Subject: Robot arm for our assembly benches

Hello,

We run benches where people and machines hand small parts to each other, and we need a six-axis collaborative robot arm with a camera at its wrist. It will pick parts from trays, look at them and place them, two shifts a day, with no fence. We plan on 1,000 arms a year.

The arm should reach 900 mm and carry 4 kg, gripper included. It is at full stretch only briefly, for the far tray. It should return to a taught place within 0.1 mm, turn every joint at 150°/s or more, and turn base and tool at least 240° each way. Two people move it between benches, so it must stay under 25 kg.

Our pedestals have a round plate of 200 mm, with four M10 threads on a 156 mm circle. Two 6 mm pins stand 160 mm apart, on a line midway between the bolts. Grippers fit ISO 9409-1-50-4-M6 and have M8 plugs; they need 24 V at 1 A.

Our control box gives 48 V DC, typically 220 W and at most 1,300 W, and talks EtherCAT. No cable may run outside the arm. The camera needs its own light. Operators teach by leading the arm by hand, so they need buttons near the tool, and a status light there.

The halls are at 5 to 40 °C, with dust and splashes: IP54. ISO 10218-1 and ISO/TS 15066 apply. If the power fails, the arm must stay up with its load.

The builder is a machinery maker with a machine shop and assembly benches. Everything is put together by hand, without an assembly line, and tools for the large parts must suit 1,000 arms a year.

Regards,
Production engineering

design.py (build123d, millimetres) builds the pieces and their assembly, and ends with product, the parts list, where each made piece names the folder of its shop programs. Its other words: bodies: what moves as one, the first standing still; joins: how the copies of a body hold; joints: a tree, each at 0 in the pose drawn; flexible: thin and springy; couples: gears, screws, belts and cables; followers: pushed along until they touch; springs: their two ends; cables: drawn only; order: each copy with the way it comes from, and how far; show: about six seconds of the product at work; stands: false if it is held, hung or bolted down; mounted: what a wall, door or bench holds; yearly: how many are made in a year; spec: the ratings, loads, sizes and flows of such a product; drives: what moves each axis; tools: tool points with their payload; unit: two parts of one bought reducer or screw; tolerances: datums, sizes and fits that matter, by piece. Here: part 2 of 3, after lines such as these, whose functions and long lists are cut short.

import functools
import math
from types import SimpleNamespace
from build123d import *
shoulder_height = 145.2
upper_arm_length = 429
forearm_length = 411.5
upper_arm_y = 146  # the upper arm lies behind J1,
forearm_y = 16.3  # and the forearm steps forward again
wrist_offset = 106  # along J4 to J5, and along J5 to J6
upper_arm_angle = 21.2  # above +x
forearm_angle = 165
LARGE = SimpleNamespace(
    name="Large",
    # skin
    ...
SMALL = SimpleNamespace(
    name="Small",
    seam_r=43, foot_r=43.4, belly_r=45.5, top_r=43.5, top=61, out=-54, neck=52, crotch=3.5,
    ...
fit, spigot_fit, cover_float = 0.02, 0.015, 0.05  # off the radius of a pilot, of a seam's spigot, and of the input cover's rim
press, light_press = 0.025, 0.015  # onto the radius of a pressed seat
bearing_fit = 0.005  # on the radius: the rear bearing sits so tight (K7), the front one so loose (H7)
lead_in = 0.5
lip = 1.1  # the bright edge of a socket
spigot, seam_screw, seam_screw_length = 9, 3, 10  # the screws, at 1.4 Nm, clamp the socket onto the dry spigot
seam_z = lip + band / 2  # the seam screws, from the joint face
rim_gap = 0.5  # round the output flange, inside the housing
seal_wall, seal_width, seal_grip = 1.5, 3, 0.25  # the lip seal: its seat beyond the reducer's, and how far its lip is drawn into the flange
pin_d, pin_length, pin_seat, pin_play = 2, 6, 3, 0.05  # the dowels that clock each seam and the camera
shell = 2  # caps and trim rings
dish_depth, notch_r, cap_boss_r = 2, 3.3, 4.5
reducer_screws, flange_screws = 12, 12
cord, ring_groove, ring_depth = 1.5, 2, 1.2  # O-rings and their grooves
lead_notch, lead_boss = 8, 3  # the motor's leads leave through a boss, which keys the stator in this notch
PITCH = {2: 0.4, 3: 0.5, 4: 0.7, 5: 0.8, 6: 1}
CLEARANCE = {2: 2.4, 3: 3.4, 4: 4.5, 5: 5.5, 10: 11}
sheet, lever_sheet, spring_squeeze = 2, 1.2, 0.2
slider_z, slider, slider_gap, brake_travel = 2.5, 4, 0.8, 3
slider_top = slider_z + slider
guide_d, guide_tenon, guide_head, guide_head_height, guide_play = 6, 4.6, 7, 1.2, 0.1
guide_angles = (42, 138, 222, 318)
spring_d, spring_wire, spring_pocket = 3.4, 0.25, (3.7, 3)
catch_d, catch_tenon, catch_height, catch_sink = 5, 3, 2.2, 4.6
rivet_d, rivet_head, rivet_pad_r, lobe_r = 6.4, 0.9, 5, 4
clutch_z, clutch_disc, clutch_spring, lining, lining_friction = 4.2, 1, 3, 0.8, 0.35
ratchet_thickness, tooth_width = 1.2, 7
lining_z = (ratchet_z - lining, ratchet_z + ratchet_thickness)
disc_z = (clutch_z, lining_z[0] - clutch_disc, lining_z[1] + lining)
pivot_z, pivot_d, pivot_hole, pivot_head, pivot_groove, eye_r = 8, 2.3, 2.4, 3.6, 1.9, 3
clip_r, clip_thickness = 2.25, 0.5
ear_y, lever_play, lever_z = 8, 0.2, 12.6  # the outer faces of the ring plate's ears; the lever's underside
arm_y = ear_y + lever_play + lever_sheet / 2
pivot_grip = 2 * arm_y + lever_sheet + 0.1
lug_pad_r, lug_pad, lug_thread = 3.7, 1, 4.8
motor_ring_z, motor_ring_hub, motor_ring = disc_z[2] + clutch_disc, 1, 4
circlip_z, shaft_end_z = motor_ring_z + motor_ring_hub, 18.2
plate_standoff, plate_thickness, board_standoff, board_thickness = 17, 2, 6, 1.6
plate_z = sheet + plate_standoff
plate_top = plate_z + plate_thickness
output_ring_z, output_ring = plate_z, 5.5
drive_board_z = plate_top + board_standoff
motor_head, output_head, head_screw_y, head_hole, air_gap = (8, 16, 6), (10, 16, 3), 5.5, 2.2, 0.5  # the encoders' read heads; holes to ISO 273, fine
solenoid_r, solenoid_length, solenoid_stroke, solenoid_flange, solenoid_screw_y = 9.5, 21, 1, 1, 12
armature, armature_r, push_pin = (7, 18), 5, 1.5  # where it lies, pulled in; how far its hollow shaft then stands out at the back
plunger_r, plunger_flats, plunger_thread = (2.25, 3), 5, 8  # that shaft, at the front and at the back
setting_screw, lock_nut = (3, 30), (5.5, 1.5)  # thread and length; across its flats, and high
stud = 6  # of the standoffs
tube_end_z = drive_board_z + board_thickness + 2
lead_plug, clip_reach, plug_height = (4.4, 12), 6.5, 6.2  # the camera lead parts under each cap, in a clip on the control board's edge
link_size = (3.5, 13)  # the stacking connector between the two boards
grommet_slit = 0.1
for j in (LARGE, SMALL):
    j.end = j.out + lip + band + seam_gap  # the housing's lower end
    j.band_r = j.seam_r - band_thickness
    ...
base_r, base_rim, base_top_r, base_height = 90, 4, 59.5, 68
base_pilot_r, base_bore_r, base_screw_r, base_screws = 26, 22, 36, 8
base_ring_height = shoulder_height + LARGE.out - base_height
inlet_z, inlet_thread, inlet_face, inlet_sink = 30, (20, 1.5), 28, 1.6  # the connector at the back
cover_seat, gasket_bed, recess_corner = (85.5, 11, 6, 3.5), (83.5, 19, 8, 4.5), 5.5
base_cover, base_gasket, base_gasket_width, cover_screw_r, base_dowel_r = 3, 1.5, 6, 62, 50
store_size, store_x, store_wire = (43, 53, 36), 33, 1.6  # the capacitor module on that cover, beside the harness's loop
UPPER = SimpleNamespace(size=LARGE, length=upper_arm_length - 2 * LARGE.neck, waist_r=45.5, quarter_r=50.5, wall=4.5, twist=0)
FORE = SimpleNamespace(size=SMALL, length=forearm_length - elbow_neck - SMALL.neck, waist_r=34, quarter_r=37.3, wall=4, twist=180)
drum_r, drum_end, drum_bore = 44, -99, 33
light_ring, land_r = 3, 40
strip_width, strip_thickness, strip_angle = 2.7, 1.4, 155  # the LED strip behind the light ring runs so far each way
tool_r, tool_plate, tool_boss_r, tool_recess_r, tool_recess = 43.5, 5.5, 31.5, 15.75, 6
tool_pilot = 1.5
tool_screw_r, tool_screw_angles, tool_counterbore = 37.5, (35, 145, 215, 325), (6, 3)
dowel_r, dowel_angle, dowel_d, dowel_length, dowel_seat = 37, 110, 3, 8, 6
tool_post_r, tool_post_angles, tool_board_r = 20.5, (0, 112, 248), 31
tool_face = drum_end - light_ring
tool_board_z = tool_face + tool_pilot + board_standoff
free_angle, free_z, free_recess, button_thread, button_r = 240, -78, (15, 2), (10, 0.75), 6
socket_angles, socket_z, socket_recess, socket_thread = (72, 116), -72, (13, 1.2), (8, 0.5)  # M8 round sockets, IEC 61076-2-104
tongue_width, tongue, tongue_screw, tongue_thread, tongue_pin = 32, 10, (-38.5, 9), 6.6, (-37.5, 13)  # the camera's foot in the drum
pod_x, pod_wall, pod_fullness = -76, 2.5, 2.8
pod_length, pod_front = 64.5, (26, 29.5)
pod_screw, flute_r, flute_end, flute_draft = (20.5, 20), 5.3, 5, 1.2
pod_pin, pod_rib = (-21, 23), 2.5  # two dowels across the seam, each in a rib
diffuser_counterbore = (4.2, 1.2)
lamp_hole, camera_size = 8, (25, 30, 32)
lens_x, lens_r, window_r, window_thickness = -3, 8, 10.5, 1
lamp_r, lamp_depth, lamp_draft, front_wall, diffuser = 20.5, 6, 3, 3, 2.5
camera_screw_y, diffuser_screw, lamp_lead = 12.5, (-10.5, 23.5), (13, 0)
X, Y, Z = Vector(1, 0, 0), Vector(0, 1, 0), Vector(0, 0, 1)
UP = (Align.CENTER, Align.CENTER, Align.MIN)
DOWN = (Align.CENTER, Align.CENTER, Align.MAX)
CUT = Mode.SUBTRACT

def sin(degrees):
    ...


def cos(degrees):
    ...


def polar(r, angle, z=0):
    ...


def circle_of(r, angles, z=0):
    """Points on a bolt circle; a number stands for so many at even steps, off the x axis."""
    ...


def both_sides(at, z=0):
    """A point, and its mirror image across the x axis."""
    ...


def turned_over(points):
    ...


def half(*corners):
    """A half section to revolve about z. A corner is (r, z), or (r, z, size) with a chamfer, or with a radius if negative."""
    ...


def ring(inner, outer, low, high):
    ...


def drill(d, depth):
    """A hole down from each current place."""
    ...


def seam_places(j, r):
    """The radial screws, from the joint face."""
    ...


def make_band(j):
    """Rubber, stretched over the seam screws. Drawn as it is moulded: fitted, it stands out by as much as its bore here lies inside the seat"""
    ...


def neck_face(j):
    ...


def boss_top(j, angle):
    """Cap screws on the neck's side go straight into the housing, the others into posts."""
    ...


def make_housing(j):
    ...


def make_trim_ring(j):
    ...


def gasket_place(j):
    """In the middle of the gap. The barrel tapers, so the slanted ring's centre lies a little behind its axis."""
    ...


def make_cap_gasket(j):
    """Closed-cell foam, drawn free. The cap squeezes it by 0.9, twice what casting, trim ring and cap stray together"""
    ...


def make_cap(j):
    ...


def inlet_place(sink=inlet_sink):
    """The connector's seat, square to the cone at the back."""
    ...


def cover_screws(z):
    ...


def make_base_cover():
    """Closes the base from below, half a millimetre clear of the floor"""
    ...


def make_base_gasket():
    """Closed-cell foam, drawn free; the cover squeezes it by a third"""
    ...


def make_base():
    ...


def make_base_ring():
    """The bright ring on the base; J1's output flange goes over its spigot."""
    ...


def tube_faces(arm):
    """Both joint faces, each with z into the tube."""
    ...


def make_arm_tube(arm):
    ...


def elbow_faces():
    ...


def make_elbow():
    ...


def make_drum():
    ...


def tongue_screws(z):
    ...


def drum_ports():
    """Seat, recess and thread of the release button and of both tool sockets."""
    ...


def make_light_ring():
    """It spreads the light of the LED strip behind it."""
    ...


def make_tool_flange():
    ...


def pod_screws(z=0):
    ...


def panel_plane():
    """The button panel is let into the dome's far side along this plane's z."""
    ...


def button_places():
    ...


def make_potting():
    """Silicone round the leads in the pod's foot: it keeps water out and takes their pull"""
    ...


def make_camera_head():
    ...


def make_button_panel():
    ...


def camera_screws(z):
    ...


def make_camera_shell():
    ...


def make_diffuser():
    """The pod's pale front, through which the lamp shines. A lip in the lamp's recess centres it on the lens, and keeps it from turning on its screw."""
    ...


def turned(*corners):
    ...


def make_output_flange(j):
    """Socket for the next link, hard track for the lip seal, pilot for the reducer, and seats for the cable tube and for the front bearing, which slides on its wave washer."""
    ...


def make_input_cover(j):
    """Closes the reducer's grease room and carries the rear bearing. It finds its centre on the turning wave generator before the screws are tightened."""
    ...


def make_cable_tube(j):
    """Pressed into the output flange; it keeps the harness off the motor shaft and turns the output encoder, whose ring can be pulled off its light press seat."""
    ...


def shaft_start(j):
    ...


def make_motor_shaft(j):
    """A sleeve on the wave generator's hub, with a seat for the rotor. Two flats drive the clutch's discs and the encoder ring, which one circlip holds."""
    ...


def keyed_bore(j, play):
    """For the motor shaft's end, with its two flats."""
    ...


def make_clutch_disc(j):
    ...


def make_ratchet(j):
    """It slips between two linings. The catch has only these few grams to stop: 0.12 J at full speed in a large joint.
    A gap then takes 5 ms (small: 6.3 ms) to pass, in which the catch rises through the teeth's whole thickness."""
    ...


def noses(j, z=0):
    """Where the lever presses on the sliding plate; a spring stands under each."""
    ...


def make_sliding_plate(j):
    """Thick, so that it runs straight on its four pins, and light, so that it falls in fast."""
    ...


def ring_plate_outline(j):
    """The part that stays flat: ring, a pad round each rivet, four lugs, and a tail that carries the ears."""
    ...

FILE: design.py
def bent_tab(x, y, flat_z, tip_z, thickness, hole=None):
    """A round-ended tab with its middle at y, bent up or down from a sheet's near face at flat_z, on a radius of one thickness."""
    side, way = math.copysign(1, y), math.copysign(1, tip_z - flat_z)
    root = flat_z + way * thickness
    with BuildPart() as tab:
        with BuildSketch(Plane.YZ.offset(x - eye_r)):
            with Locations((y - side * 1.5 * thickness, root)):
                Circle(2 * thickness)
                Circle(thickness, mode=CUT)
                Rectangle(20, 20, align=[Align.MIN if toward > 0 else Align.MAX for toward in (side, -way)], mode=Mode.INTERSECT)
        extrude(amount=2 * eye_r)
        with BuildSketch(Plane.XZ.offset(-y)):
            with Locations((x, (root + tip_z) / 2)):
                Rectangle(2 * eye_r, abs(tip_z - root))
            with Locations((x, tip_z)):
                Circle(eye_r)
            with Locations((x, root)):
                Rectangle(2 * eye_r, eye_r, align=(Align.CENTER, Align.MAX if way > 0 else Align.MIN), mode=CUT)
            if hole:
                with Locations((x, tip_z)):
                    Circle(hole / 2, mode=CUT)
        extrude(amount=thickness / 2, both=True)
    return tab.part


def make_ring_plate(j):
    """Screwed to the housing; it carries the guide pins and the lever's pivot."""
    with BuildPart() as plate:
        extrude(ring_plate_outline(j), amount=sheet)
        for side in (1, -1):
            add(bent_tab(j.pivot_x, side * (ear_y - sheet / 2), sheet, pivot_z, sheet, pivot_hole))
        with Locations(*circle_of(j.guide_r, guide_angles, sheet)):
            drill(guide_tenon + guide_play, sheet)
    return plate.part


def lever_outline(j):
    """The flat horseshoe round the encoder ring, with the tail on which the plunger presses, and notches that let the ratchet's teeth in."""
    flat = j.nose_y - 1.5 * lever_sheet
    with BuildSketch() as outline:
        Circle(flat + 4.5)
        with Locations((eye_r, 0)):
            Rectangle(3 * flat, 2 * flat, align=(Align.MAX, Align.CENTER), mode=Mode.INTERSECT)
        with Locations((j.pivot_x - eye_r, 0)):
            Rectangle(-j.pivot_x, 2 * arm_y - 3 * lever_sheet, align=(Align.MIN, Align.CENTER))
        Circle(j.ring_r + 1.2, mode=CUT)
        with Locations(*[Rot(0, 0, side * angle) for angle in j.teeth if cos(angle) < 0 for side in (1, -1)]):
            Rectangle(j.tooth_r + 0.6, tooth_width + 1.2, align=(Align.MIN, Align.CENTER), mode=CUT)
    return outline.sketch


def lever_tabs(j):
    """Ears and noses: x, y, and the height of the round end's centre."""
    return (j.pivot_x, arm_y, pivot_z), (0, j.nose_y, slider_top + eye_r)


def make_brake_lever(j):
    with BuildPart() as lever:
        with BuildSketch(Plane.XY.offset(lever_z)):
            add(lever_outline(j))
        extrude(amount=lever_sheet)
        for (x, y, z), hole in zip(lever_tabs(j), (pivot_hole, None)):
            for side in (1, -1):
                add(bent_tab(x, side * y, lever_z, z, lever_sheet, hole))
    return lever.part


def make_lever_pin():
    """Through lever and ears, with a groove for an E-clip."""
    r, n = pivot_d / 2, pivot_grip
    return turned((0, -0.8), (pivot_head / 2, -0.8), (pivot_head / 2, 0), (r, 0), (r, n), (pivot_groove / 2, n), (pivot_groove / 2, n + clip_thickness + 0.05), (r, n + clip_thickness + 0.05),
                  (r, n + 1.7, 0.3), (0, n + 1.7))


def rivet_tail(tenon, z, upset, as_headed):
    """A pin's soft end, from its shoulder at z: upset to these corners, or as it comes, with a chamfer and the same volume."""
    if not as_headed:
        return *upset, (0, upset[-1][1])
    volume = sum((a[0] ** 2 + a[0] * b[0] + b[0] ** 2) / 3 * (a[1] - b[1]) for a, b in zip(upset, upset[1:]))
    low = z - volume / (tenon / 2) ** 2 - 0.05
    return (tenon / 2, z), (tenon / 2, low, 0.3), (0, low)


def make_guide_pin(as_headed=False):
    """Case-hardened; its head ends the sliding plate's travel. Tenon and shoulder take the ratchet's blow."""
    head, hole, rivet = slider_top + brake_travel, (guide_tenon + guide_play) / 2, rivet_d / 2
    return turned((0, head + guide_head_height), (guide_head / 2, head + guide_head_height), (guide_head / 2, head), (guide_d / 2, head), (guide_d / 2, sheet),
                  *rivet_tail(guide_tenon, sheet, [(hole, sheet), (hole, 0), (rivet, 0), (rivet, 0.5 - rivet_head), (rivet - 0.5, -rivet_head)], as_headed))


def make_catch_pin(as_headed=False):
    """Case-hardened, and riveted flush. Its shoulder takes the tilt of the ratchet's blow, which leaves about 300 MPa in the tenon."""
    top, hole = slider_top + catch_height, (catch_tenon + guide_play) / 2
    return turned((0, top), (catch_d / 2, top, 0.2), (catch_d / 2, slider_top),
                  *rivet_tail(catch_tenon, slider_top, [(hole, slider_top), (hole, slider_z + catch_sink / 2 - hole), (catch_sink / 2, slider_z)], as_headed))


def make_brake_spring():
    """Drawn as fitted, with the brake released. The two press with 2.3 N, and with 1.5 N when the catch is in."""
    return make_flat_ring(spring_d / 2 - spring_wire, spring_d / 2, slider_z + spring_pocket[1] - sheet)


def head_screws(j, z=0):
    return both_sides((j.head_x, head_screw_y), z)


def solenoid_screws(j, z=0):
    return both_sides((j.plunger_x, solenoid_screw_y), z)


def sensor_plate_outline(j):
    with BuildSketch() as outline:
        Circle(j.head_x + 4.5)
        for angle in j.lugs:
            with Locations(polar(j.lug_r / 2, angle)):
                SlotCenterToCenter(j.lug_r, 2 * lug_pad_r, rotation=angle)
        with Locations((j.plunger_x, 0)):
            RectangleRounded(2 * solenoid_r + 6, 2 * solenoid_screw_y + 7, 5)
        with Locations(*circle_of(j.lug_r, j.lugs)):
            Circle(CLEARANCE[3] / 2, mode=CUT)
        with Locations((j.plunger_x, 0)):
            Circle(solenoid_r + 0.15, mode=CUT)
    return outline.sketch


def make_sensor_plate(j):
    """Carries both read heads, the brake's solenoid, and the output encoder's bearing, on which it finds its centre before the standoffs are tightened."""
    with BuildPart() as plate:
        with BuildSketch(Plane.XY.offset(plate_z)):
            add(sensor_plate_outline(j))
            Circle(j.ring_bearing[1] / 2 + bearing_fit, mode=CUT)
        extrude(amount=plate_thickness)
        chamfer(plate.edges().filter_by(GeomType.CIRCLE).group_by(Axis.Z)[-1].filter_by(lambda e: e.is_closed).sort_by(SortBy.RADIUS)[-1], 0.3)
        with Locations(*head_screws(j, plate_top)):
            drill(head_hole, plate_thickness)
        with Locations(*solenoid_screws(j, plate_top)):
            drill(2, plate_thickness)
    return plate.part


# ---------------------------------------------------------------- Circuit boards, bare
def joint_board(j, hole_r, slot):
    """Round, with a flat for the harness, and notches for the solenoid and the cap's screws."""
    with BuildPart() as board:
        with BuildSketch():
            Circle(j.board_r)
            with Locations((j.chord, 0)):
                Rectangle(40, 120, align=(Align.MIN, Align.CENTER), mode=CUT)
            Circle(hole_r, mode=CUT)
            if slot:
                with Locations((j.board_r / 2, 0)):
                    SlotCenterToCenter(j.board_r, 2 * slot, mode=CUT)
            with Locations((j.plunger_x - 15, 0)):
                SlotCenterToCenter(30, 2 * solenoid_r + 1, mode=CUT)
            for angle in j.cap_screws:
                with Locations(polar(j.cap_screw_r, angle)):
                    Circle(cap_boss_r + 0.7 if cos(angle) > 0 else 3.6, mode=CUT)
            with Locations(*circle_of(j.lug_r, j.lugs)):
                Circle(1.6, mode=CUT)
        extrude(amount=board_thickness)
    return board.part


def make_drive_board(j):
    return joint_board(j, j.tube_r + 1, 0)


def make_control_board(j):
    """Open toward the neck, over the power plugs of the drive board."""
    return joint_board(j, j.slot_y - 1, j.slot_y)


def make_tool_board():
    with BuildPart() as board:
        with BuildSketch():
            Circle(tool_board_r)
            with Locations((-tool_board_r, 0)):
                SlotCenterToCenter(10, 12, mode=CUT)  # the camera's leads pass here
            with Locations(*circle_of(tool_post_r, tool_post_angles)):
                Circle(1.6, mode=CUT)
        extrude(amount=board_thickness)
    return board.part


def make_lamp_board():
    with BuildPart() as board:
        with BuildSketch():
            Circle(lamp_r - 1)
            Circle(lens_r + 0.5, mode=CUT)
            with Locations((0, camera_screw_y), (0, -camera_screw_y)):
                Circle(1.1, mode=CUT)
        extrude(amount=board_thickness)
    return board.part


# ================================================================ Bought parts
def race_section(j, r):
    """The roller race, drawn as a V between the reducer's two rings"""
    middle = j.race + j.reducer * 0.42
    return (r, middle - 3), (r + 2, middle), (r, middle + 3)


def make_flexspline(j):
    """Hat-type flexspline with the outer ring of the crossed roller bearing; round and without teeth"""
    top, cup, mouth = j.race + j.reducer, j.pilot_r - 0.1, j.front_bearing + j.bearing[2] + 1
    with BuildPart() as fixed:
        revolve(half((j.race_r, j.race), (j.reducer_r - fit, j.race, 0.3), (j.reducer_r - fit, top, lead_in), (cup - 0.6, top, -1.5), (cup - 0.6, mouth), (cup, mouth),
                     (cup, top - 0.8, -0.8), (j.brim_r, top - 0.8), (j.brim_r, top - 2), (j.race_r, top - 2), *reversed(race_section(j, j.race_r))), Axis.Z)
        with Locations(*circle_of(j.reducer_screw_r, reducer_screws, top)):
            drill(CLEARANCE[j.screw], j.reducer)
    return fixed.part


def make_circular_spline(j):
    """Circular spline with the inner ring of the crossed roller bearing."""
    top, r = j.race + j.reducer - 2.5, j.race_r - 0.04
    with BuildPart() as output:
        revolve(half((j.pilot_r, j.output, 0.3), (j.spline_r, j.output, 0.3), (j.spline_r, j.race), (r, j.race), *race_section(j, r), (r, top), (j.pilot_r, top, 0.5)), Axis.Z)
        with Locations(*turned_over(circle_of(j.flange_screw_r, flange_screws, j.output))):
            drill(j.screw, 2.5 * j.screw)
    return output.part


def make_wave_generator(j):
    """Cam with its flexible bearing, on a hollow hub with two journals."""
    hub, low, top = j.bearing[0] / 2, j.front_bearing + j.bearing[2], shaft_start(j) + j.hub_length
    cam = j.pilot_r - 0.75
    return turned((j.shaft_bore, j.front_bearing), (hub, j.front_bearing, 0.3), (hub, low), (hub + 1.6, low), (hub + 1.6, low + 1), (cam, low + 1, 0.3), (cam, j.rear_bearing - 1.5, 0.3),
                  (hub + 1.6, j.rear_bearing - 1.5), (hub + 1.6, j.rear_bearing), (hub, j.rear_bearing), (hub, top, lead_in), (j.shaft_bore, top))


def make_stator(j):
    """Lamination stack with twelve potted coils, as one solid"""
    bore, ends = j.rotor_r + 0.5, (j.stator - j.rotor) / 2
    with BuildPart() as stator:
        revolve(half((bore + 2, 0), (j.stator_r - 0.03, 0, lead_in), (j.stator_r - 0.03, j.stator, lead_in), (bore + 2, j.stator), (bore + 2, j.stator - ends),
                     (bore, j.stator - ends), (bore, ends), (bore + 2, ends)), Axis.Z)
        with PolarLocations(bore + (j.stator_r - bore) / 2 - 2, 12):
            Box(j.stator_r - bore, 1.5, 2 * ends - 1, mode=CUT)
            with Locations((0, 0, j.stator)):
                Box(j.stator_r - bore, 1.5, 2 * ends - 1, mode=CUT)
        with BuildSketch(Plane.XY.offset(j.stator - 1)):
            with Locations(polar(j.throat_r, j.lead_angle)):
                Circle(lead_notch / 2 - 0.5)
            Circle(j.stator_r - lead_in - 0.1, mode=Mode.INTERSECT)
        extrude(amount=lead_boss + 1)
    return stator.part


def make_rotor(j):
    """Ten magnets on a steel ring."""
    with BuildPart() as rotor:
        revolve(ring(j.shaft_r, j.rotor_r, 0, j.rotor), Axis.Z)
        with PolarLocations(j.rotor_r, 10):
            Box(4, 1.2, j.rotor, align=UP, mode=CUT)
    return rotor.part


def ball_track(r, width):
    """The row of balls in its groove, drawn as a V between the two rings"""
    return (r, width / 2 - 1), (r - 0.8, width / 2), (r, width / 2 + 1)


def make_bearing_inner(size):
    bore, outside, width = size
    r = bore / 2 + 0.16 * (outside - bore)
    return turned((bore / 2, 0), (r, 0), *ball_track(r, width), (r, width), (bore / 2, width))


def make_bearing_outer(size):
    """The outer ring with balls and seals."""
    bore, outside, width = size
    r, land = bore / 2 + 0.16 * (outside - bore) + 0.03, outside / 2 - 0.16 * (outside - bore)
    return turned((r, 0.3), (land, 0.3), (land, 0), (outside / 2, 0), (outside / 2, width), (land, width), (land, width - 0.3), (r, width - 0.3), *reversed(ball_track(r, width)))


def make_flat_ring(inner, outer, height):
    return turned((inner, 0), (outer, 0), (outer, height), (inner, height))


def make_clutch_spring(j):
    """One turn with three waves, drawn a little higher than it sits."""
    strip, waves = j.wave_strip, 3
    rise = (clutch_spring + spring_squeeze - strip) / 2
    edges = [Edge.make_spline([polar(r, a, rise * (1 - cos(waves * a))) for a in range(0, 360, 10)], periodic=True, parameters=list(range(37))) for r in (j.ratchet_bore + 0.3, j.clutch_r)]
    with BuildPart() as spring:
        add(Solid.extrude(Face.make_surface_from_curves(*edges), Z * strip))
    return spring.part


def make_o_ring(r):
    with BuildPart() as seal:
        Torus(r, cord / 2)
    return seal.part


def make_lip_seal(j):
    """Its lip is drawn free, and points toward the outside."""
    r, track = j.reducer_r + seal_wall + press, j.reducer_r - rim_gap - seal_grip
    return turned((r, 0), (r, seal_width, 0.3), (r - 1.5, seal_width), (track, 1.1), (track, 0.7), (track + 0.4, 0.7), (r - 0.9, seal_width - 0.8), (r - 0.7, seal_width - 0.8), (r - 0.7, 0))


def make_circlip(j):
    """Type SW, without lugs. A sleeve pushes it over a cone and presses the clutch together with it; spread, it stays 2 clear of the encoder ring's rim."""
    with BuildPart() as clip:
        with BuildSketch():
            Circle(j.groove_r + j.clip_width)
            Circle(j.groove_r, mode=CUT)
            Rectangle(j.ratchet_r, 3, align=(Align.MAX, Align.CENTER), mode=CUT)
        extrude(amount=j.clip)
    return clip.part


def make_motor_ring(j):
    with BuildPart() as wheel:
        revolve(half((0, 0), (j.ring_r, 0, 0.3), (j.ring_r, motor_ring, 0.3), (j.ring_r - 1.5, motor_ring), (j.ring_r - 1.5, motor_ring_hub), (0, motor_ring_hub)), Axis.Z)
        extrude(keyed_bore(j, 0), amount=motor_ring_hub, mode=CUT)
    return wheel.part


def make_output_ring(j):
    """Its hub, bored H6, runs in the sensor plate's bearing, so that ring and read head keep their places to each other under any load."""
    bore, hub, width, r = j.tube_r - 0.5, j.ring_bearing[0] / 2, j.ring_bearing[2], j.output_ring_r
    return turned((bore, 0, 0.3), (hub, 0, 0.3), (hub, width), (hub + 0.8, width), (hub + 0.8, width + 0.4), (r - 2, width + 0.4), (r - 2, plate_thickness + 0.5), (r, plate_thickness + 0.5, 0.3),
                  (r, output_ring, 0.3), (bore, output_ring))


def make_read_head(size, hole, counterbore=0):
    """The origin lies between its screws; both heads end flush at the back."""
    with BuildPart() as head:
        with Locations(((motor_head[0] - size[0]) / 2, 0)):
            Box(*size, align=UP)
        fillet(head.edges().filter_by(Axis.Z), 1)
        with Locations(*both_sides((0, head_screw_y), size[2])):
            drill(hole, size[2])
            if counterbore:
                drill(4, counterbore)
    return head.part


def make_solenoid():
    """Tubular, pushing, in a steel can that keeps its field from the encoders; z = 0 is its front, flush under the sensor plate."""
    back, (nose, tail, room) = armature[1] + solenoid_stroke, [r + 0.05 for r in (*plunger_r, armature_r)]
    with BuildPart() as can:
        with BuildSketch(Plane.XY.offset(plate_thickness)):
            SlotOverall(2 * solenoid_screw_y + 5, 2 * solenoid_r - 1, rotation=90)
            with Locations(*both_sides((0, solenoid_screw_y))):
                Circle(CLEARANCE[2] / 2, mode=CUT)
        extrude(amount=solenoid_flange)
        revolve(half((0, 0), (solenoid_r, 0, 0.3), (solenoid_r, solenoid_length, 0.5), (0, solenoid_length)), Axis.Z)
        revolve(half((0, 0), (nose, 0), (nose, armature[0]), (room, armature[0]), (room, back), (tail, back), (tail, solenoid_length), (0, solenoid_length)), Axis.Z, mode=CUT)
    return can.part


def make_plunger():
    """Drawn pulled in on its pole. Its hollow shaft is tapped at the back, where two flats take a spanner. With the cap off, a finger there frees the brake."""
    (low, high), (nose, tail), end, r = armature, plunger_r, solenoid_length + push_pin, setting_screw[0] / 2
    with BuildPart() as plunger:
        revolve(half((r + 0.1, -solenoid_stroke), (nose, -solenoid_stroke), (nose, low), (armature_r, low), (armature_r, high), (tail, high), (tail, end),
                     (r, end), (r, end - plunger_thread), (r + 0.1, end - plunger_thread)), Axis.Z)
        with Locations(*both_sides((0, plunger_flats / 2 + 0.5), solenoid_length)):
            Box(2 * tail, 1, push_pin, align=UP, mode=CUT)
    return plunger.part


def make_setting_screw():
    """Its round tip, at z = 0, bears on the lever. With the coil on, it is turned in until the sliding plate meets the ring plate, turned back a quarter, and locked.
    The catch then lies 1.3 under the teeth, of which the plate's rocking takes 0.5."""
    d, length = setting_screw
    with BuildPart() as screw:
        revolve(half((0, 0), (d / 2, 0, -0.45 * d), (d / 2, length, 0.1 * d), (0, length)), Axis.Z)
        with BuildSketch(Plane.XY.offset(length)):
            RegularPolygon(d / 4, 6, major_radius=False)
        extrude(amount=-2, mode=CUT)
    return screw.part


def make_lock_nut():
    """ISO 4035."""
    with BuildPart() as nut:
        with BuildSketch():
            RegularPolygon(lock_nut[0] / 2, 6, major_radius=False)
            Circle(setting_screw[0] / 2, mode=CUT)
        extrude(amount=lock_nut[1])
    return nut.part


def make_standoff(length):
    """Hexagon spacer M3, male and female, standing on z = 0."""
    with BuildPart() as standoff:
        with BuildSketch():
            RegularPolygon(2.5, 6, major_radius=False, rotation=30)
        extrude(amount=length)
        Cylinder(1.5, stud, align=DOWN)
        with Locations((0, 0, length)):
            drill(3, standoff_thread(length))
    return standoff.part


def standoff_thread(length):
    return min(length - 1, 7.5)


def make_board_link(j):
    with BuildPart() as link:
        Box(link_size[1], link_size[0], j.board_gap, align=UP)
    return link.part


def make_grommet(j):
    """Guards the harness at an end of the cable tube. A small one is slit, and goes on round the leads; the bore squeezes its slit shut."""
    with BuildPart() as guard:
        revolve(half((j.tube_bore - 0.8, -3), (j.tube_bore + 0.05, -3), (j.tube_bore + 0.05, 0), (j.tube_r, 0), (j.tube_r, 1.5, -0.6), (j.tube_bore - 0.8, 1.5, -1)), Axis.Z)
        if j is SMALL:
            Box(j.tube_r + 1, grommet_slit, 8, align=(Align.MAX, Align.CENTER, Align.CENTER), mode=CUT)
    return guard.part


def make_cap_screw(d, length):
    """ISO 4762."""
    head = {2: 3.8, 3: 5.5, 4: 7, 5: 8.5}[d]
    with BuildPart() as screw:
        revolve(half((0, -length), (d / 2, -length, 0.12 * d), (d / 2, 0), (head / 2, 0), (head / 2, d, 0.1 * d), (0, d)), Axis.Z)
        with BuildSketch(Plane.XY.offset(d)):
            RegularPolygon(0.39 * d, 6, major_radius=False)
        extrude(amount=-0.55 * d, mode=CUT)
    return screw.part


def make_countersunk_screw(d, length):
    """ISO 10642."""
    with BuildPart() as screw:
        revolve(half((0, -length), (d / 2, -length, 0.1 * d), (d / 2, -0.62 * d), (1.12 * d, 0), (0, 0)), Axis.Z)
        with BuildSketch():
            RegularPolygon(d / 3, 6, major_radius=False)
        extrude(amount=-0.44 * d, mode=CUT)
    return screw.part


def make_e_clip():
    """DIN 6799."""
    with BuildPart() as clip:
        with BuildSketch():
            Circle(clip_r)
            Circle(pivot_groove / 2, mode=CUT)
            Rectangle(3, 1.6, align=(Align.MIN, Align.CENTER), mode=CUT)
        extrude(amount=clip_thickness)
    return clip.part


def make_dowel(d, length):
    """ISO 2338."""
    return turned((0, 0), (d / 2, 0, 0.1 * d), (d / 2, length, 0.1 * d), (0, length))


def make_led_strip():
    """Stuck round the drum's land; drawn as a plain band"""
    with BuildPart() as strip:
        with Locations(Rot(0, 0, -strip_angle)):
            add(Solid.revolve(ring(land_r, land_r + strip_thickness, 0, strip_width).face(), 2 * strip_angle, Axis.Z))
    return strip.part


def make_push_button():
    """Sealed, with a domed metal cap in a bezel."""
    r = button_thread[0] / 2
    return turned((0, -11), (r - 1, -11), (r - 1, -7), (r, -7), (r, 0), (button_r, 0), (button_r, 1.6, 0.6), (4.4, 1.6), (4.4, 1), (4.1, 1), (4.1, 2.2, -1), (0, 2.2))


def make_tool_socket():
    """M8 round socket under its hexagon cap."""
    with BuildPart() as socket:
        with BuildSketch():
            RegularPolygon(5, 6, major_radius=False)
        extrude(amount=2)
        Cylinder(socket_thread[0] / 2, 8, align=DOWN)
        Cylinder(3, 11, align=DOWN)
    return socket.part


def make_inlet():
    """Hybrid round connector for the lead from the control box."""
    r = inlet_thread[0] / 2
    with BuildPart() as inlet:
        revolve(half((0, -12), (r - 2, -12), (r - 2, -8), (r, -8), (r, 0), (13, 0), (13, 3, 0.5), (11.5, 3), (11.5, 12, 0.5), (9.5, 12), (9.5, 4), (0, 4)), Axis.Z)
        with Locations(*circle_of(6, 4, 4), *circle_of(2.5, 6, 4)):
            Cylinder(0.8, 6, align=UP)
    return inlet.part


def make_store():
    """Twenty capacitors of 10 F in series, potted in a case; drawn as a plain block"""
    with BuildPart() as block:
        Box(*store_size, align=UP)
        fillet(block.edges().filter_by(Axis.Z), 3)
    return block.part


def make_lead_plug():
    """Both halves of a latching inline plug; either one passes the cable tubes."""
    r, length = lead_plug[0] / 2, lead_plug[1]
    return turned((0, -length / 2), (r, -length / 2, 0.5), (r, length / 2, 0.5), (0, length / 2))


def make_plug_clip():
    """Its jaws grip a board's edge, and its cradle the plug, whose axis is x."""
    r, edge = lead_plug[0] / 2, (-clip_reach, board_thickness / 2 - plug_height)
    with BuildPart() as clip:
        with BuildSketch(Plane.YZ):
            Circle(r + 0.8)
            with Locations(Vector(*edge) / 2 + Vector(0.5, 0)):
                Rectangle(math.hypot(*edge), 1.2, rotation=math.degrees(math.atan(edge[1] / edge[0])))
            with Locations(edge):
                Rectangle(2, board_thickness + 1.6)
                Rectangle(2, board_thickness, align=(Align.MAX, Align.CENTER), mode=CUT)
            Circle(r, mode=CUT)
            Rectangle(1.4 * r, 2 * r, align=(Align.CENTER, Align.MIN), mode=CUT)
        extrude(amount=2, both=True)
    return clip.part


def make_camera_module():
    """5 MP, autofocus; z = 0 is its front face, and the lens points down."""
    with BuildPart() as camera:
        Box(*camera_size, align=UP)
        fillet(camera.edges().filter_by(Axis.Z), 5)
        revolve(half((0, -7), (lens_r - 2, -7.6), (lens_r - 2, -8.5), (lens_r - fit, -8.5, 0.4), (lens_r - fit, 0), (0, 0)), Axis.Z)
        with Locations(*[(0, side * camera_screw_y, 5) for side in (1, -1)]):
            drill(2, 5)
    return camera.part


def make_window():
    return turned((0, 0), (window_r, 0), (window_r, window_thickness), (0, window_thickness))


# ================================================================ Where the joints stand
def direction(angle):
    return Vector(cos(angle), 0, sin(angle))


def frame(origin, x, z):
    return Plane(origin=origin, x_dir=x, z_dir=z).location


upper_way, fore_way = direction(upper_arm_angle), direction(forearm_angle)
shoulder_at = Vector(0, upper_arm_y, shoulder_height)
elbow_at = shoulder_at + upper_way * upper_arm_length + Y * (forearm_y - upper_arm_y)
wrist_at = elbow_at + fore_way * forearm_length

HOUSING = [
    frame(Z * shoulder_height, Y, Z),
    frame(shoulder_at, upper_way, Y),
    frame(shoulder_at + upper_way * upper_arm_length, -upper_way, Y),
    frame(wrist_at, -fore_way, -Y),
    frame(wrist_at + Y * wrist_offset, -Y, X),
    frame(wrist_at + (Y - X) * wrist_offset, X, Z),
]
SIZE = [LARGE] * 3 + [SMALL] * 3
NECK = [h * neck_face(j) for h, j in zip(HOUSING, SIZE)]
ELBOW = frame(elbow_at, fore_way, Y)
BASE_RING = Pos(0, 0, base_height)
STORE = Pos(store_x, 0, cover_seat[3])
TOOL = HOUSING[5]
POD = TOOL * Pos(pod_x, 0, drum_end)
UPPER_ARM, FOREARM = NECK[1], ELBOW * elbow_faces()[1]
# The face that each output flange is screwed to, and the frame of all that turns with the flange
MATE = [BASE_RING * Pos(0, 0, base_ring_height), NECK[0], ELBOW * elbow_faces()[0], NECK[4], NECK[5], TOOL * Pos(0, 0, SMALL.out)]
OUTPUT = [m * Pos(0, 0, -j.out) for m, j in zip(MATE, SIZE)]
BRAKE = [h * Pos(0, 0, j.seat) for h, j in zip(HOUSING, SIZE)]
# Every seam: its face, with z into the socket
LARGE_SEAMS = [*MATE[:3], NECK[1], NECK[2]]
SMALL_SEAMS = [*MATE[3:], FOREARM, NECK[3]]


def on(frames, places=(Location(),)):
    """Each place in each frame."""
    return [f * (p if isinstance(p, Location) else Pos(p)) for f in frames for p in places]


def up(*heights):
    return [Pos(0, 0, z) for z in heights]


def lugs(j, z):
    return [Rot(0, 0, a) * Pos(j.lug_r, 0, z) for a in j.lugs]


def posts(j):
    return [Rot(0, 0, a) * Pos(j.cap_screw_r, 0, boss_top(j, a)) for a in j.cap_screws if cos(a) < 0]


def pivot(j, along=0):
    """The lever's pivot, from under the pin's head, with z along the pin."""
    return [Pos(j.pivot_x, along - arm_y - lever_sheet / 2, pivot_z) * Rot(-90, 0, 90)]


def each(frames, places):
    """Places, which depend on the joint's size, in all six joints."""
    return [place for f, j in zip(frames, SIZE) for place in on([f], places(j))]


def copies(piece, places):
    return [place * piece for place in places]


SEAM_SCREWS = on(LARGE_SEAMS, seam_places(LARGE, LARGE.band_r)) + on(SMALL_SEAMS, seam_places(SMALL, SMALL.band_r))
SEAM_PINS = on(LARGE_SEAMS, [(LARGE.pin_r, 0, -pin_seat)]) + on(SMALL_SEAMS, [(SMALL.pin_r, 0, -pin_seat)])
CAMERA_PINS = on([TOOL], turned_over(both_sides(tongue_pin, drum_end + tongue + pin_seat))) + on([POD], turned_over(both_sides(pod_pin, pin_seat)))
LAMP = POD * Pos(lens_x, 0, lamp_depth - pod_length)
L, S = LARGE, SMALL

if __name__ == "__main__":
    assembly = Compound(children=[
        Location() * make_base(),  # Base-1
        BASE_RING * make_base_ring(),  # Base ring-1
        *copies(make_cap_screw(5, 16), on([BASE_RING], circle_of(base_screw_r, base_screws, base_ring_height))),  # Base screw
        Pos(base_dowel_r, 0, base_height - dowel_seat) * make_dowel(dowel_d, dowel_length),  # Base dowel-1
        Pos(0, 0, cover_seat[3] - base_cover) * make_base_cover(),  # Base cover-1
        Pos(0, 0, cover_seat[3]) * make_base_gasket(),  # Base gasket-1
        STORE * make_store(),  # Capacitor module-1
        *copies(make_countersunk_screw(3, 8), cover_screws(cover_seat[3] - base_cover)),  # Base cover screw
        inlet_place() * make_inlet(),  # Base connector-1
        UPPER_ARM * make_arm_tube(UPPER),  # Upper arm-1
        ELBOW * make_elbow(),  # Elbow-1
        FOREARM * make_arm_tube(FORE),  # Forearm-1
        *copies(make_countersunk_screw(seam_screw, seam_screw_length), SEAM_SCREWS),  # Seam screw
        *copies(make_dowel(pin_d, pin_length), SEAM_PINS),  # Seam dowel
        # J1 to J3
        *copies(make_housing(L), HOUSING[:3]),  # Large housing
        *copies(make_trim_ring(L), HOUSING[:3]),  # Large trim ring
        *copies(make_cap_gasket(L), on(HOUSING[:3], [gasket_place(L)])),  # Large cap gasket
        *copies(make_cap(L), HOUSING[:3]),  # Large cap
        *copies(make_standoff(L.post), on(HOUSING[:3], posts(L))),  # Large cap post
        *copies(make_band(L), on(LARGE_SEAMS, up(lip))),  # Large band
        *copies(make_output_flange(L), OUTPUT[:3]),  # Large output flange
        *copies(make_cable_tube(L), OUTPUT[:3]),  # Large cable tube
        *copies(make_grommet(L), on(OUTPUT[:3], up(L.seat + tube_end_z)) + on(OUTPUT[:3], turned_over([Z * L.hub_end]))),  # Large grommet
        *copies(make_lip_seal(L), on(HOUSING[:3], up(L.end))),  # Large seam seal
        *copies(make_o_ring(L.flange_ring_r), on(OUTPUT[:3], up(L.output - ring_depth / 2))),  # Large flange seal
        *copies(make_cap_screw(L.screw, L.flange_screw_length), on(OUTPUT[:3], turned_over(circle_of(L.flange_screw_r, flange_screws, L.floor)))),  # Large flange screw
        *copies(make_flexspline(L), HOUSING[:3]),  # Large flexspline
        *copies(make_circular_spline(L), OUTPUT[:3]),  # Large circular spline
        *copies(make_wave_generator(L), HOUSING[:3]),  # Large wave generator
        *copies(make_cap_screw(L.screw, L.reducer_screw_length), on(HOUSING[:3], turned_over(circle_of(L.reducer_screw_r, reducer_screws, L.race)))),  # Large reducer screw
        *copies(make_input_cover(L), HOUSING[:3]),  # Large input cover
        *copies(make_o_ring(L.cover_ring_r), on(HOUSING[:3], up(L.shoulder - L.cover + ring_depth / 2))),  # Large cover seal

        *copies(make_bearing_outer(L.bearing), on(OUTPUT[:3], up(L.front_bearing)) + on(HOUSING[:3], up(L.rear_bearing))),  # Large bearing outer ring
        *copies(make_bearing_inner(L.bearing), on(HOUSING[:3], up(L.front_bearing)) + on(HOUSING[:3], up(L.rear_bearing))),  # Large bearing inner ring
        *copies(make_flat_ring(L.bearing[1] / 2 - 2.2, L.bearing[1] / 2 - 0.2, L.washer + spring_squeeze), on(OUTPUT[:3], up(L.pocket - spring_squeeze / 2))),  # Large wave washer
        *copies(make_stator(L), on(HOUSING[:3], up(L.stator_top - L.stator))),  # Large stator
        *copies(make_rotor(L), on(HOUSING[:3], up(L.rotor_z))),  # Large rotor
        *copies(make_motor_shaft(L), HOUSING[:3]),  # Large motor shaft
        *copies(make_ratchet(L), BRAKE[:3]),  # Large brake ratchet
        *copies(make_clutch_disc(L), on(BRAKE[:3], up(*disc_z))),  # Large clutch disc
        *copies(make_flat_ring(L.ratchet_bore + 0.5, L.clutch_r, lining), on(BRAKE[:3], up(*lining_z))),  # Large brake lining
        *copies(make_clutch_spring(L), on(BRAKE[:3], up(clutch_z + clutch_disc - spring_squeeze / 2))),  # Large brake friction spring
        *copies(make_circlip(L), on(BRAKE[:3], up(circlip_z))),  # Large circlip
        *copies(make_ring_plate(L), BRAKE[:3]),  # Large brake ring plate
        *copies(make_sliding_plate(L), BRAKE[:3]),  # Large brake sliding plate
        *copies(make_brake_lever(L), BRAKE[:3]),  # Large brake lever
        *copies(make_motor_ring(L), on(BRAKE[:3], up(motor_ring_z))),  # Large motor encoder ring
        *copies(make_output_ring(L), on(OUTPUT[:3], up(L.seat + output_ring_z))),  # Large output encoder ring
        *copies(make_bearing_inner(L.ring_bearing), on(OUTPUT[:3], up(L.seat + output_ring_z))),  # Large encoder bearing inner ring
        *copies(make_bearing_outer(L.ring_bearing), on(BRAKE[:3], up(output_ring_z))),  # Large encoder bearing outer ring
        *copies(make_sensor_plate(L), BRAKE[:3]),  # Large sensor plate
        *copies(make_drive_board(L), on(BRAKE[:3], up(drive_board_z))),  # Large drive board
        *copies(make_board_link(L), on(BRAKE[:3], [(*L.link_at, drive_board_z + board_thickness)])),  # Large board link
        *copies(make_standoff(L.board_gap), on(BRAKE[:3], lugs(L, drive_board_z + board_thickness))),  # Large control standoff
        *copies(make_control_board(L), on(BRAKE[:3], up(L.control_board_z))),  # Large control board
        # J4 to J6
        *copies(make_housing(S), HOUSING[3:]),  # Small housing
        *copies(make_trim_ring(S), HOUSING[3:]),  # Small trim ring
        *copies(make_cap_gasket(S), on(HOUSING[3:], [gasket_place(S)])),  # Small cap gasket
        *copies(make_cap(S), HOUSING[3:]),  # Small cap
        *copies(make_standoff(S.post), on(HOUSING[3:], posts(S))),  # Small cap post
        *copies(make_band(S), on(SMALL_SEAMS, up(lip))),  # Small band
        *copies(make_output_flange(S), OUTPUT[3:]),  # Small output flange
        *copies(make_cable_tube(S), OUTPUT[3:]),  # Small cable tube
        *copies(make_grommet(S), on(OUTPUT[3:], up(S.seat + tube_end_z)) + on(OUTPUT[3:], turned_over([Z * S.hub_end]))),  # Small grommet
        *copies(make_lip_seal(S), on(HOUSING[3:], up(S.end))),  # Small seam seal
        *copies(make_o_ring(S.flange_ring_r), on(OUTPUT[3:], up(S.output - ring_depth / 2))),  # Small flange seal
        *copies(make_cap_screw(S.screw, S.flange_screw_length), on(OUTPUT[3:], turned_over(circle_of(S.flange_screw_r, flange_screws, S.floor)))),  # Small flange screw
        *copies(make_flexspline(S), HOUSING[3:]),  # Small flexspline
        *copies(make_circular_spline(S), OUTPUT[3:]),  # Small circular spline
        *copies(make_wave_generator(S), HOUSING[3:]),  # Small wave generator
        *copies(make_cap_screw(S.screw, S.reducer_screw_length), on(HOUSING[3:], turned_over(circle_of(S.reducer_screw_r, reducer_screws, S.race)))),  # Small reducer screw
        *copies(make_input_cover(S), HOUSING[3:]),  # Small input cover
        *copies(make_o_ring(S.cover_ring_r), on(HOUSING[3:], up(S.shoulder - S.cover + ring_depth / 2))),  # Small cover seal
        *copies(make_bearing_outer(S.bearing), on(OUTPUT[3:], up(S.front_bearing)) + on(HOUSING[3:], up(S.rear_bearing))),  # Small bearing outer ring
        *copies(make_bearing_inner(S.bearing), on(HOUSING[3:], up(S.front_bearing)) + on(HOUSING[3:], up(S.rear_bearing))),  # Small bearing inner ring
        *copies(make_flat_ring(S.bearing[1] / 2 - 2.2, S.bearing[1] / 2 - 0.2, S.washer + spring_squeeze), on(OUTPUT[3:], up(S.pocket - spring_squeeze / 2))),  # Small wave washer
        *copies(make_stator(S), on(HOUSING[3:], up(S.stator_top - S.stator))),  # Small stator
        *copies(make_rotor(S), on(HOUSING[3:], up(S.rotor_z))),  # Small rotor
        *copies(make_motor_shaft(S), HOUSING[3:]),  # Small motor shaft
        *copies(make_ratchet(S), BRAKE[3:]),  # Small brake ratchet
        *copies(make_clutch_disc(S), on(BRAKE[3:], up(*disc_z))),  # Small clutch disc
        *copies(make_flat_ring(S.ratchet_bore + 0.5, S.clutch_r, lining), on(BRAKE[3:], up(*lining_z))),  # Small brake lining
        *copies(make_clutch_spring(S), on(BRAKE[3:], up(clutch_z + clutch_disc - spring_squeeze / 2))),  # Small brake friction spring
        *copies(make_circlip(S), on(BRAKE[3:], up(circlip_z))),  # Small circlip
        *copies(make_ring_plate(S), BRAKE[3:]),  # Small brake ring plate
        *copies(make_sliding_plate(S), BRAKE[3:]),  # Small brake sliding plate
        *copies(make_brake_lever(S), BRAKE[3:]),  # Small brake lever
        *copies(make_motor_ring(S), on(BRAKE[3:], up(motor_ring_z))),  # Small motor encoder ring
        *copies(make_output_ring(S), on(OUTPUT[3:], up(S.seat + output_ring_z))),  # Small output encoder ring
        *copies(make_bearing_inner(S.ring_bearing), on(OUTPUT[3:], up(S.seat + output_ring_z))),  # Small encoder bearing inner ring
        *copies(make_bearing_outer(S.ring_bearing), on(BRAKE[3:], up(output_ring_z))),  # Small encoder bearing outer ring
        *copies(make_sensor_plate(S), BRAKE[3:]),  # Small sensor plate
        *copies(make_drive_board(S), on(BRAKE[3:], up(drive_board_z))),  # Small drive board
        *copies(make_board_link(S), on(BRAKE[3:], [(*S.link_at, drive_board_z + board_thickness)])),  # Small board link
        *copies(make_standoff(S.board_gap), on(BRAKE[3:], lugs(S, drive_board_z + board_thickness))),  # Small control standoff
        *copies(make_control_board(S), on(BRAKE[3:], up(S.control_board_z))),  # Small control board
        # Common to all six joints
        *copies(make_guide_pin(), each(BRAKE, lambda j: circle_of(j.guide_r, guide_angles))),  # Guide pin
        *copies(make_brake_spring(), each(BRAKE, lambda j: noses(j, sheet))),  # Brake spring
        *copies(make_catch_pin(), each(BRAKE, lambda j: [X * j.catch_r])),  # Brake catch pin
        *copies(make_lever_pin(), each(BRAKE, pivot)),  # Lever pin
        *copies(make_e_clip(), each(BRAKE, lambda j: pivot(j, pivot_grip))),  # Lever clip
        *copies(make_solenoid(), each(BRAKE, lambda j: [(j.plunger_x, 0, plate_z)])),  # Brake solenoid
        *copies(make_plunger(), each(BRAKE, lambda j: [(j.plunger_x, 0, plate_z)])),  # Solenoid plunger
        *copies(make_setting_screw(), each(BRAKE, lambda j: [(j.plunger_x, 0, lever_z + lever_sheet)])),  # Brake setting screw
        *copies(make_lock_nut(), each(BRAKE, lambda j: [(j.plunger_x, 0, plate_z + solenoid_length + push_pin)])),  # Brake lock nut
        *copies(make_cap_screw(2, 4), each(BRAKE, lambda j: solenoid_screws(j, plate_top + solenoid_flange))),  # Solenoid screw
        *copies(make_read_head(motor_head, 2), each(BRAKE, lambda j: [(j.head_x, 0, plate_z - motor_head[2])])),  # Motor encoder head
        *copies(make_read_head(output_head, head_hole, 2), each(BRAKE, lambda j: [(j.head_x, 0, plate_top)])),  # Output encoder head
        *copies(make_cap_screw(2, 8), each(BRAKE, lambda j: head_screws(j, plate_top + output_head[2] - 2))),  # Encoder screw
        *copies(make_standoff(plate_standoff), each(BRAKE, lambda j: lugs(j, sheet))),  # Plate standoff
        *copies(make_standoff(board_standoff), each(BRAKE, lambda j: lugs(j, plate_top)) + on([TOOL], circle_of(tool_post_r, tool_post_angles, tool_face + tool_pilot))),  # Board standoff
        *copies(make_cap_screw(3, 6), each(BRAKE, lambda j: lugs(j, j.control_board_z + board_thickness)) + on([TOOL], circle_of(tool_post_r, tool_post_angles, tool_board_z + board_thickness))),  # Board screw
        *copies(make_cap_screw(3, 8), each(HOUSING, lambda j: circle_of(j.cap_screw_r, j.cap_screws, j.cap_seat + shell))),  # Cap screw
        *copies(make_lead_plug(), each(BRAKE, lambda j: [Pos(j.lead_plug_at) * Rot(0, 90, 0)])),  # Camera lead plug
        *copies(make_plug_clip(), each(BRAKE, lambda j: [j.clip_at])),  # Plug clip
        # End module
        TOOL * make_drum(),  # End module drum-1
        TOOL * make_light_ring(),  # Light ring-1
        TOOL * Pos(0, 0, tool_face + (light_ring - strip_width) / 2) * make_led_strip(),  # LED strip-1
        TOOL * make_tool_flange(),  # Tool flange-1
        TOOL * Pos(polar(dowel_r, dowel_angle, tool_face + dowel_seat - dowel_length)) * make_dowel(dowel_d, dowel_length),  # Flange dowel-1
        *copies(make_cap_screw(3, 8), on([TOOL], turned_over(circle_of(tool_screw_r, tool_screw_angles, tool_face - tool_plate + tool_counterbore[1])))),  # Tool flange screw
        TOOL * Pos(0, 0, tool_board_z) * make_tool_board(),  # Tool board-1
        *copies(make_push_button(), [TOOL * drum_ports()[0][0], *on([POD], button_places())]),  # Push button
        *copies(make_tool_socket(), on([TOOL], [port[0] for port in drum_ports()[1:]])),  # Tool socket
        # Camera pod
        POD * make_camera_head(),  # Camera head-1
        POD * make_potting(),  # Lead potting-1
        POD * panel_plane().location * make_button_panel(),  # Button panel-1
        POD * make_camera_shell(),  # Camera shell-1
        *copies(make_cap_screw(3, 12), on([TOOL], turned_over(tongue_screws(drum_end + 3.2)))),  # Camera foot screw
        *copies(make_cap_screw(3, 10), on([POD], turned_over(pod_screws(-flute_end)))),  # Camera shell screw
        *copies(make_dowel(pin_d, pin_length), CAMERA_PINS),  # Camera dowel
        LAMP * Pos(0, 0, front_wall) * make_camera_module(),  # Camera module-1
        LAMP * Rot(0, 180, 0) * make_lamp_board(),  # Lamp board-1
        *copies(make_cap_screw(2, 8), on([POD], turned_over(camera_screws(lamp_depth - pod_length - board_thickness)))),  # Camera screw
        POD * Pos(0, 0, -pod_length) * make_diffuser(),  # Diffuser-1
        POD * Pos(lens_x, 0, -pod_length - diffuser) * make_window(),  # Camera window-1
        POD * Pos(*diffuser_screw, diffuser_counterbore[1] - pod_length - diffuser) * Rot(180, 0, 0) * make_cap_screw(2, 6),  # Diffuser screw-1
    ])


# ================================================================ The product
LINKS = ["base", "shoulder", "upper arm", "forearm", "wrist 1", "wrist 2", "tool"]
AXES = [f"J{k + 1}" for k in range(6)]
# J1 and J2 carry their housings on the moving link; the others drive the next link with their flanges.
HOUSING_LINK = ["shoulder", "upper arm", "upper arm", "forearm", "wrist 1", "wrist 2"]
OUTPUT_LINK = ["base", "shoulder", "forearm", "wrist 1", "wrist 2", "tool"]
SEAM_LINK = [*OUTPUT_LINK[:3], "upper arm", "upper arm", *OUTPUT_LINK[3:], "forearm", "forearm"]
SPIGOT = ["Base ring-1", "Large housing-1", "Elbow-1", "Large housing-2", "Large housing-3", "Small housing-2", "Small housing-3", "End module drum-1", "Elbow-1", "Small housing-1"]
LIMITS = [270, 180, 155, 180, 180, 270]
POSE = [0, 90 - upper_arm_angle, upper_arm_angle - forearm_angle, forearm_angle - 180, -90, 0]
AXIS = [Z, Y, Y, Y, X, Z]
RATIO = 101  # 100:1 gearing, with the flexspline held and the circular spline as the output
RATING = {"Large": {"rated": 108, "peak": 157, "speed": 180}, "Small": {"rated": 39, "peak": 54, "speed": 225}}
GREY, LIGHT_GREY, SILVER = "#5b5a58 paint", "#8f9092 paint", "#d2d4d7 paint"


def xyz(v):
    return [round(c, 4) + 0 for c in v]


def point(place, *at):
    return xyz((place * Pos(*at)).position)


def way(place, *along):
    return xyz(((place * Pos(*along)).position - place.position).normalized())


def own(k, piece, count=1):
    """Joint k's copies of a piece that comes in two sizes."""
    return [f"{SIZE[k].name} {piece}-{k % 3 * count + n + 1}" for n in range(count)]


def one(k, piece):
    return own(k, piece)[0]


def common(k, piece, count=1):
    """Joint k's copies of a piece that all six share."""
    return [f"{piece}-{k * count + n + 1}" for n in range(count)]


def rear(k, piece):
    return f"{SIZE[k].name} {piece}-{k % 3 + 4}"


def numbered(piece, first, count):
    return [f"{piece}-{first + n}" for n in range(count)]


def cap_screws(k):
    return numbered("Cap screw", 1 + sum(len(j.cap_screws) for j in SIZE[:k]), len(SIZE[k].cap_screws))


def seam_band(s):
    return f"{'Large' if s < 5 else 'Small'} band-{s % 5 + 1}"


def seam_dowel(s):
    return f"Seam dowel-{s + 1}"


def seam_screws(s):
    sizes = [LARGE] * 5 + [SMALL] * 5
    return numbered("Seam screw", 1 + sum(j.seam_screws for j in sizes[:s]), sizes[s].seam_screws)


def made(name, material, finish, **more):
    return {name: {"folder": name.lower().replace(" ", "_"), "material": material, "finish": finish, **more}}


def thread(d, pitch, start, end, male=False):
    return {"male": male, "d": d, "pitch": pitch, "from": xyz(start), "to": xyz(end)}


def standoff(length):
    return {"bought": f"hexagon standoff M3x{length}, male and female", "material": "aluminium", "finish": "aluminium", "grams": round(0.06 * length, 1),
            "threads": [thread(3, 0.5, Z * 0, Z * -stud, True), thread(3, 0.5, Z * length, Z * (length - standoff_thread(length)))]}


def o_ring(r):
    return {"bought": f"ORING {round(2 * r - cord)}x{cord}", "material": "rubber NBR"}


def sized_pieces(j):
    n, big = j.name, j is LARGE
    reducer = {"bought": f"strain wave reducer size {25 if big else 17} ratio 100, hollow, with crossed roller bearing", "material": "steel", "finish": "steel"}
    motor = {"bought": f"frameless brushless motor {2 * j.stator_r} x {j.stator}, 48 V, {'1.5 Nm, 470 W' if big else '0.55 Nm, 200 W'}"}
    bearing = {"bought": "sealed ball bearing 6906-2RS 30x47x9", "material": "steel", "finish": "steel"} if big else {"bought": "BEARING 6804"}
    thin = {"bought": f"thin section ball bearing {6705 if big else 6703}-ZZ {'x'.join(map(str, j.ring_bearing))}", "material": "steel", "finish": "steel"}
    holes = [thread(j.screw, PITCH[j.screw], p, p + Z * 2.5 * j.screw) for p in circle_of(j.flange_screw_r, flange_screws, j.output)]
    spring = {"material": "spring steel", "finish": "blackened steel", "flexible": True}
    return {
        **made(f"{n} housing", "aluminium A356", GREY),
        **made(f"{n} trim ring", "ABS", "chrome"),
        **made(f"{n} cap gasket", "foam", "#3a3a3a rubber"),
        **made(f"{n} cap", "PC-ABS", "#5b5a58 plastic"),
        **made(f"{n} band", "rubber NBR", "#3a3a3a rubber"),
        **made(f"{n} output flange", "aluminium 6061-T6", "aluminium"),
        **made(f"{n} cable tube", "aluminium 6061-T6", "aluminium"),
        **made(f"{n} input cover", "aluminium 6061-T6", "aluminium"),
        **made(f"{n} motor shaft", "alloy steel 42CrMo4", "steel"),
        **made(f"{n} brake ratchet", "spring steel", "blackened steel"),
        **made(f"{n} clutch disc", "spring steel", "blackened steel"),
        **made(f"{n} brake ring plate", "structural steel S355", "zinc steel"),
        **made(f"{n} brake sliding plate", "aluminium 7075-T6", "aluminium"),
        **made(f"{n} brake lever", "steel DC01", "zinc steel"),
        **made(f"{n} sensor plate", "aluminium 5052-H32", "aluminium"),
        **made(f"{n} drive board", "FR4", "green"),
        **made(f"{n} control board", "FR4", "green"),
        f"{n} flexspline": {**reducer, "grams": 570 if big else 205},
        f"{n} circular spline": {**reducer, "grams": 590 if big else 215, "threads": holes},
        f"{n} wave generator": {**reducer, "grams": 260 if big else 85},
        f"{n} stator": {**motor, "material": "copper", "finish": "copper", "grams": 640 if big else 200},
        f"{n} rotor": {**motor, "material": "steel", "finish": "nickel", "grams": 160 if big else 52},
        f"{n} bearing outer ring": {**bearing, "grams": 34} if big else bearing,
        f"{n} bearing inner ring": {**bearing, "grams": 16} if big else bearing,
        f"{n} encoder bearing outer ring": {**thin, "grams": 4.5 if big else 2.5},
        f"{n} encoder bearing inner ring": {**thin, "grams": 2.5 if big else 1.5},
        f"{n} wave washer": {"bought": f"wave spring washer for a {j.bearing[1]} mm bearing seat, {130 if big else 90} N at {j.washer} mm", "grams": 1, **spring},
        f"{n} brake friction spring": {"bought": f"wave spring {2 * j.clutch_r:g} x {j.wave_strip}, {j.wave_free} high free, {j.clutch_force} N at {clutch_spring} mm", "grams": 1.6 if big else 0.6, **spring},
        f"{n} brake lining": {"bought": f"dry friction lining {2 * j.clutch_r:g} x {2 * j.ratchet_bore + 1:g} x {lining}, friction {lining_friction}", "material": "phenolic laminate",
                              "finish": "#6b5a45 plastic", "grams": 0.6 if big else 0.3},
        f"{n} circlip": {"bought": f"circlip without lugs SW {2 * j.ratchet_bore}x{j.clip}, {j.clip_width} wide", "grams": 2.7 if big else 1.3, **spring},
        f"{n} motor encoder ring": {"bought": f"incremental magnetic encoder ring {2 * j.ring_r:g} mm", "material": "aluminium", "finish": "black", "grams": 9 if big else 5},
        f"{n} output encoder ring": {"bought": f"absolute magnetic encoder ring {2 * j.output_ring_r:g} mm, 19 bit", "material": "aluminium", "finish": "black", "grams": 11 if big else 6},
        f"{n} grommet": {"bought": f"{'' if big else 'slit '}edge grommet for a {2 * j.tube_bore:g} mm bore", "material": "rubber NBR", "finish": "black rubber", "grams": 0.5},
        f"{n} board link": {"bought": f"stacking connector 2x10, 1.27 mm pitch, {j.board_gap} mm high", "material": "PA6", "finish": "black plastic", "grams": 1.5},
        f"{n} seam seal": {"bought": f"rotary lip seal {2 * (j.reducer_r - rim_gap):g}x{2 * (j.reducer_r + seal_wall):g}x{seal_width}, with a PTFE-faced lip", "material": "rubber NBR",
                           "finish": "black rubber", "grams": 3 if big else 2},
        f"{n} flange seal": o_ring(j.flange_ring_r),
        f"{n} cover seal": o_ring(j.cover_ring_r),
        f"{n} flange screw": {"bought": f"ISO4762 M{j.screw}x{j.flange_screw_length}"},
        f"{n} reducer screw": {"bought": f"ISO4762 M{j.screw}x{j.reducer_screw_length}"},
        f"{n} cap post": standoff(j.post),
        f"{n} control standoff": standoff(j.board_gap),
    }


def seam_tolerances():
    """About the sizes as drawn. A seam has the play of H7/h6 on a turned spigot, and of H7/h7 on a milled one."""
    male = lambda j, face, size: {"at": point(face, j.spigot_r - spigot_fit, 0, seam_z), "size": size}
    female = lambda j, face: {"at": point(face, j.spigot_r, 0, seam_z), "size": "JS7"}
    features = {
        "Base ring": [male(LARGE, Pos(0, 0, base_ring_height), "js6")],
        "Elbow": [male(j, face, j.milled_band) for j, face in zip((LARGE, SMALL), elbow_faces())],
        "End module drum": [male(SMALL, Pos(0, 0, SMALL.out), "js6")],
        **{f"{j.name} housing": [male(j, neck_face(j), j.milled_band)] for j in (LARGE, SMALL)},
        **{f"{j.name} output flange": [female(j, Pos(0, 0, j.out))] for j in (LARGE, SMALL)},
        **{name: [female(arm.size, face) for face in tube_faces(arm)] for name, arm in (("Upper arm", UPPER), ("Forearm", FORE))},
    }
    return {name: {"features": seats} for name, seats in features.items()}


def joint_members(k):
    """The copies of joint k, by what they move with."""
    pieces = lambda *names: [one(k, name) for name in names]
    return {
        HOUSING_LINK[k]: [
            *pieces("housing", "trim ring", "cap gasket", "cap", "seam seal", "flexspline", "input cover", "cover seal", "stator",
                    "brake ring plate", "sensor plate", "encoder bearing outer ring", "drive board", "board link", "control board"),
            rear(k, "bearing outer ring"), *own(k, "cap post", 2), *own(k, "reducer screw", reducer_screws), *own(k, "control standoff", 4), *cap_screws(k),
            *[c for name in ("Brake solenoid", "Lever pin", "Lever clip", "Motor encoder head", "Output encoder head", "Camera lead plug", "Plug clip") for c in common(k, name)],
            *[c for name in ("Encoder screw", "Solenoid screw", "Brake spring") for c in common(k, name, 2)],
            *[c for name in ("Guide pin", "Plate standoff", "Board standoff", "Board screw") for c in common(k, name, 4)]],
        OUTPUT_LINK[k]: [*pieces("output flange", "cable tube", "grommet", "flange seal", "circular spline", "bearing outer ring", "wave washer", "output encoder ring", "encoder bearing inner ring"),
                         rear(k, "grommet"), *own(k, "flange screw", flange_screws)],
        f"{AXES[k]} rotor": [*pieces("wave generator", "bearing inner ring", "rotor", "motor shaft", "brake friction spring", "circlip", "motor encoder ring"), rear(k, "bearing inner ring"),
                             *own(k, "clutch disc", 3), *own(k, "brake lining", 2)],
        f"{AXES[k]} brake ratchet": pieces("brake ratchet"),
        f"{AXES[k]} brake catch": [one(k, "brake sliding plate"), *common(k, "Brake catch pin")],
        f"{AXES[k]} brake lever": pieces("brake lever"),
        f"{AXES[k]} brake plunger": [c for name in ("Solenoid plunger", "Brake setting screw", "Brake lock nut") for c in common(k, name)],
    }


def all_bodies():
    bodies = {link: [] for link in LINKS}
    bodies["base"] += ["Base-1", "Base ring-1", "Base connector-1", "Base dowel-1", "Base cover-1", "Base gasket-1", "Capacitor module-1", *numbered("Base screw", 1, base_screws), *numbered("Base cover screw", 1, 4)]
    bodies["upper arm"] += ["Upper arm-1"]
    bodies["forearm"] += ["Elbow-1", "Forearm-1"]
    bodies["tool"] += [f"{name}-1" for name in ("End module drum", "Light ring", "LED strip", "Tool flange", "Flange dowel", "Tool board", "Camera head", "Button panel", "Camera shell",
                                                "Camera module", "Lamp board", "Diffuser", "Camera window", "Diffuser screw", "Lead potting")]
    bodies["tool"] += [*numbered("Tool flange screw", 1, 4), *numbered("Camera dowel", 1, 4), *numbered("Push button", 1, 3), *numbered("Board standoff", 25, 3), *numbered("Board screw", 25, 3),
                       *[c for name in ("Tool socket", "Camera foot screw", "Camera shell screw", "Camera screw") for c in numbered(name, 1, 2)]]
    for s, link in enumerate(SEAM_LINK):
        bodies[link] += [seam_band(s), seam_dowel(s), *seam_screws(s)]
    for k in range(6):
        for body, members in joint_members(k).items():
            bodies[body] = bodies.get(body, []) + members
    return bodies


def joint_joins(k):
    """The grommets hold by their own spring, and the board link parts between its pin half and its socket half"""
    return [
        [one(k, "stator"), one(k, "housing"), "glue"], [one(k, "rotor"), one(k, "motor shaft"), "glue"], [one(k, "motor shaft"), one(k, "wave generator"), "press"],
        [one(k, "cable tube"), one(k, "output flange"), "press"], *[[pick(k, "grommet"), one(k, "cable tube"), "press"] for pick in (one, rear)],
        [one(k, "bearing inner ring"), one(k, "wave generator"), "press"], [rear(k, "bearing inner ring"), one(k, "wave generator"), "press"],
        [rear(k, "bearing outer ring"), one(k, "input cover"), "press"], [one(k, "trim ring"), one(k, "housing"), "glue"],
        [one(k, "output encoder ring"), one(k, "cable tube"), "press"], [one(k, "encoder bearing inner ring"), one(k, "output encoder ring"), "press"],
        [one(k, "seam seal"), one(k, "housing"), "press"], *[[pad, disc, "glue"] for pad, disc in zip(own(k, "brake lining", 2), own(k, "clutch disc", 3)[1:])],
        [*common(k, "Plug clip"), one(k, "control board"), "clamp"], [*common(k, "Camera lead plug"), *common(k, "Plug clip"), "clamp"],
        [one(k, "circlip"), one(k, "motor shaft"), "snap"], [one(k, "board link"), one(k, "drive board"), "solder"],
        [*common(k, "Brake catch pin"), one(k, "brake sliding plate"), "stake"], *[[pin, one(k, "brake ring plate"), "stake"] for pin in common(k, "Guide pin", 4)],
    ]


def lever_swing(j):
    """As far as the plunger lets it go."""
    return math.degrees(math.atan(solenoid_stroke / (j.plunger_x - j.pivot_x)))
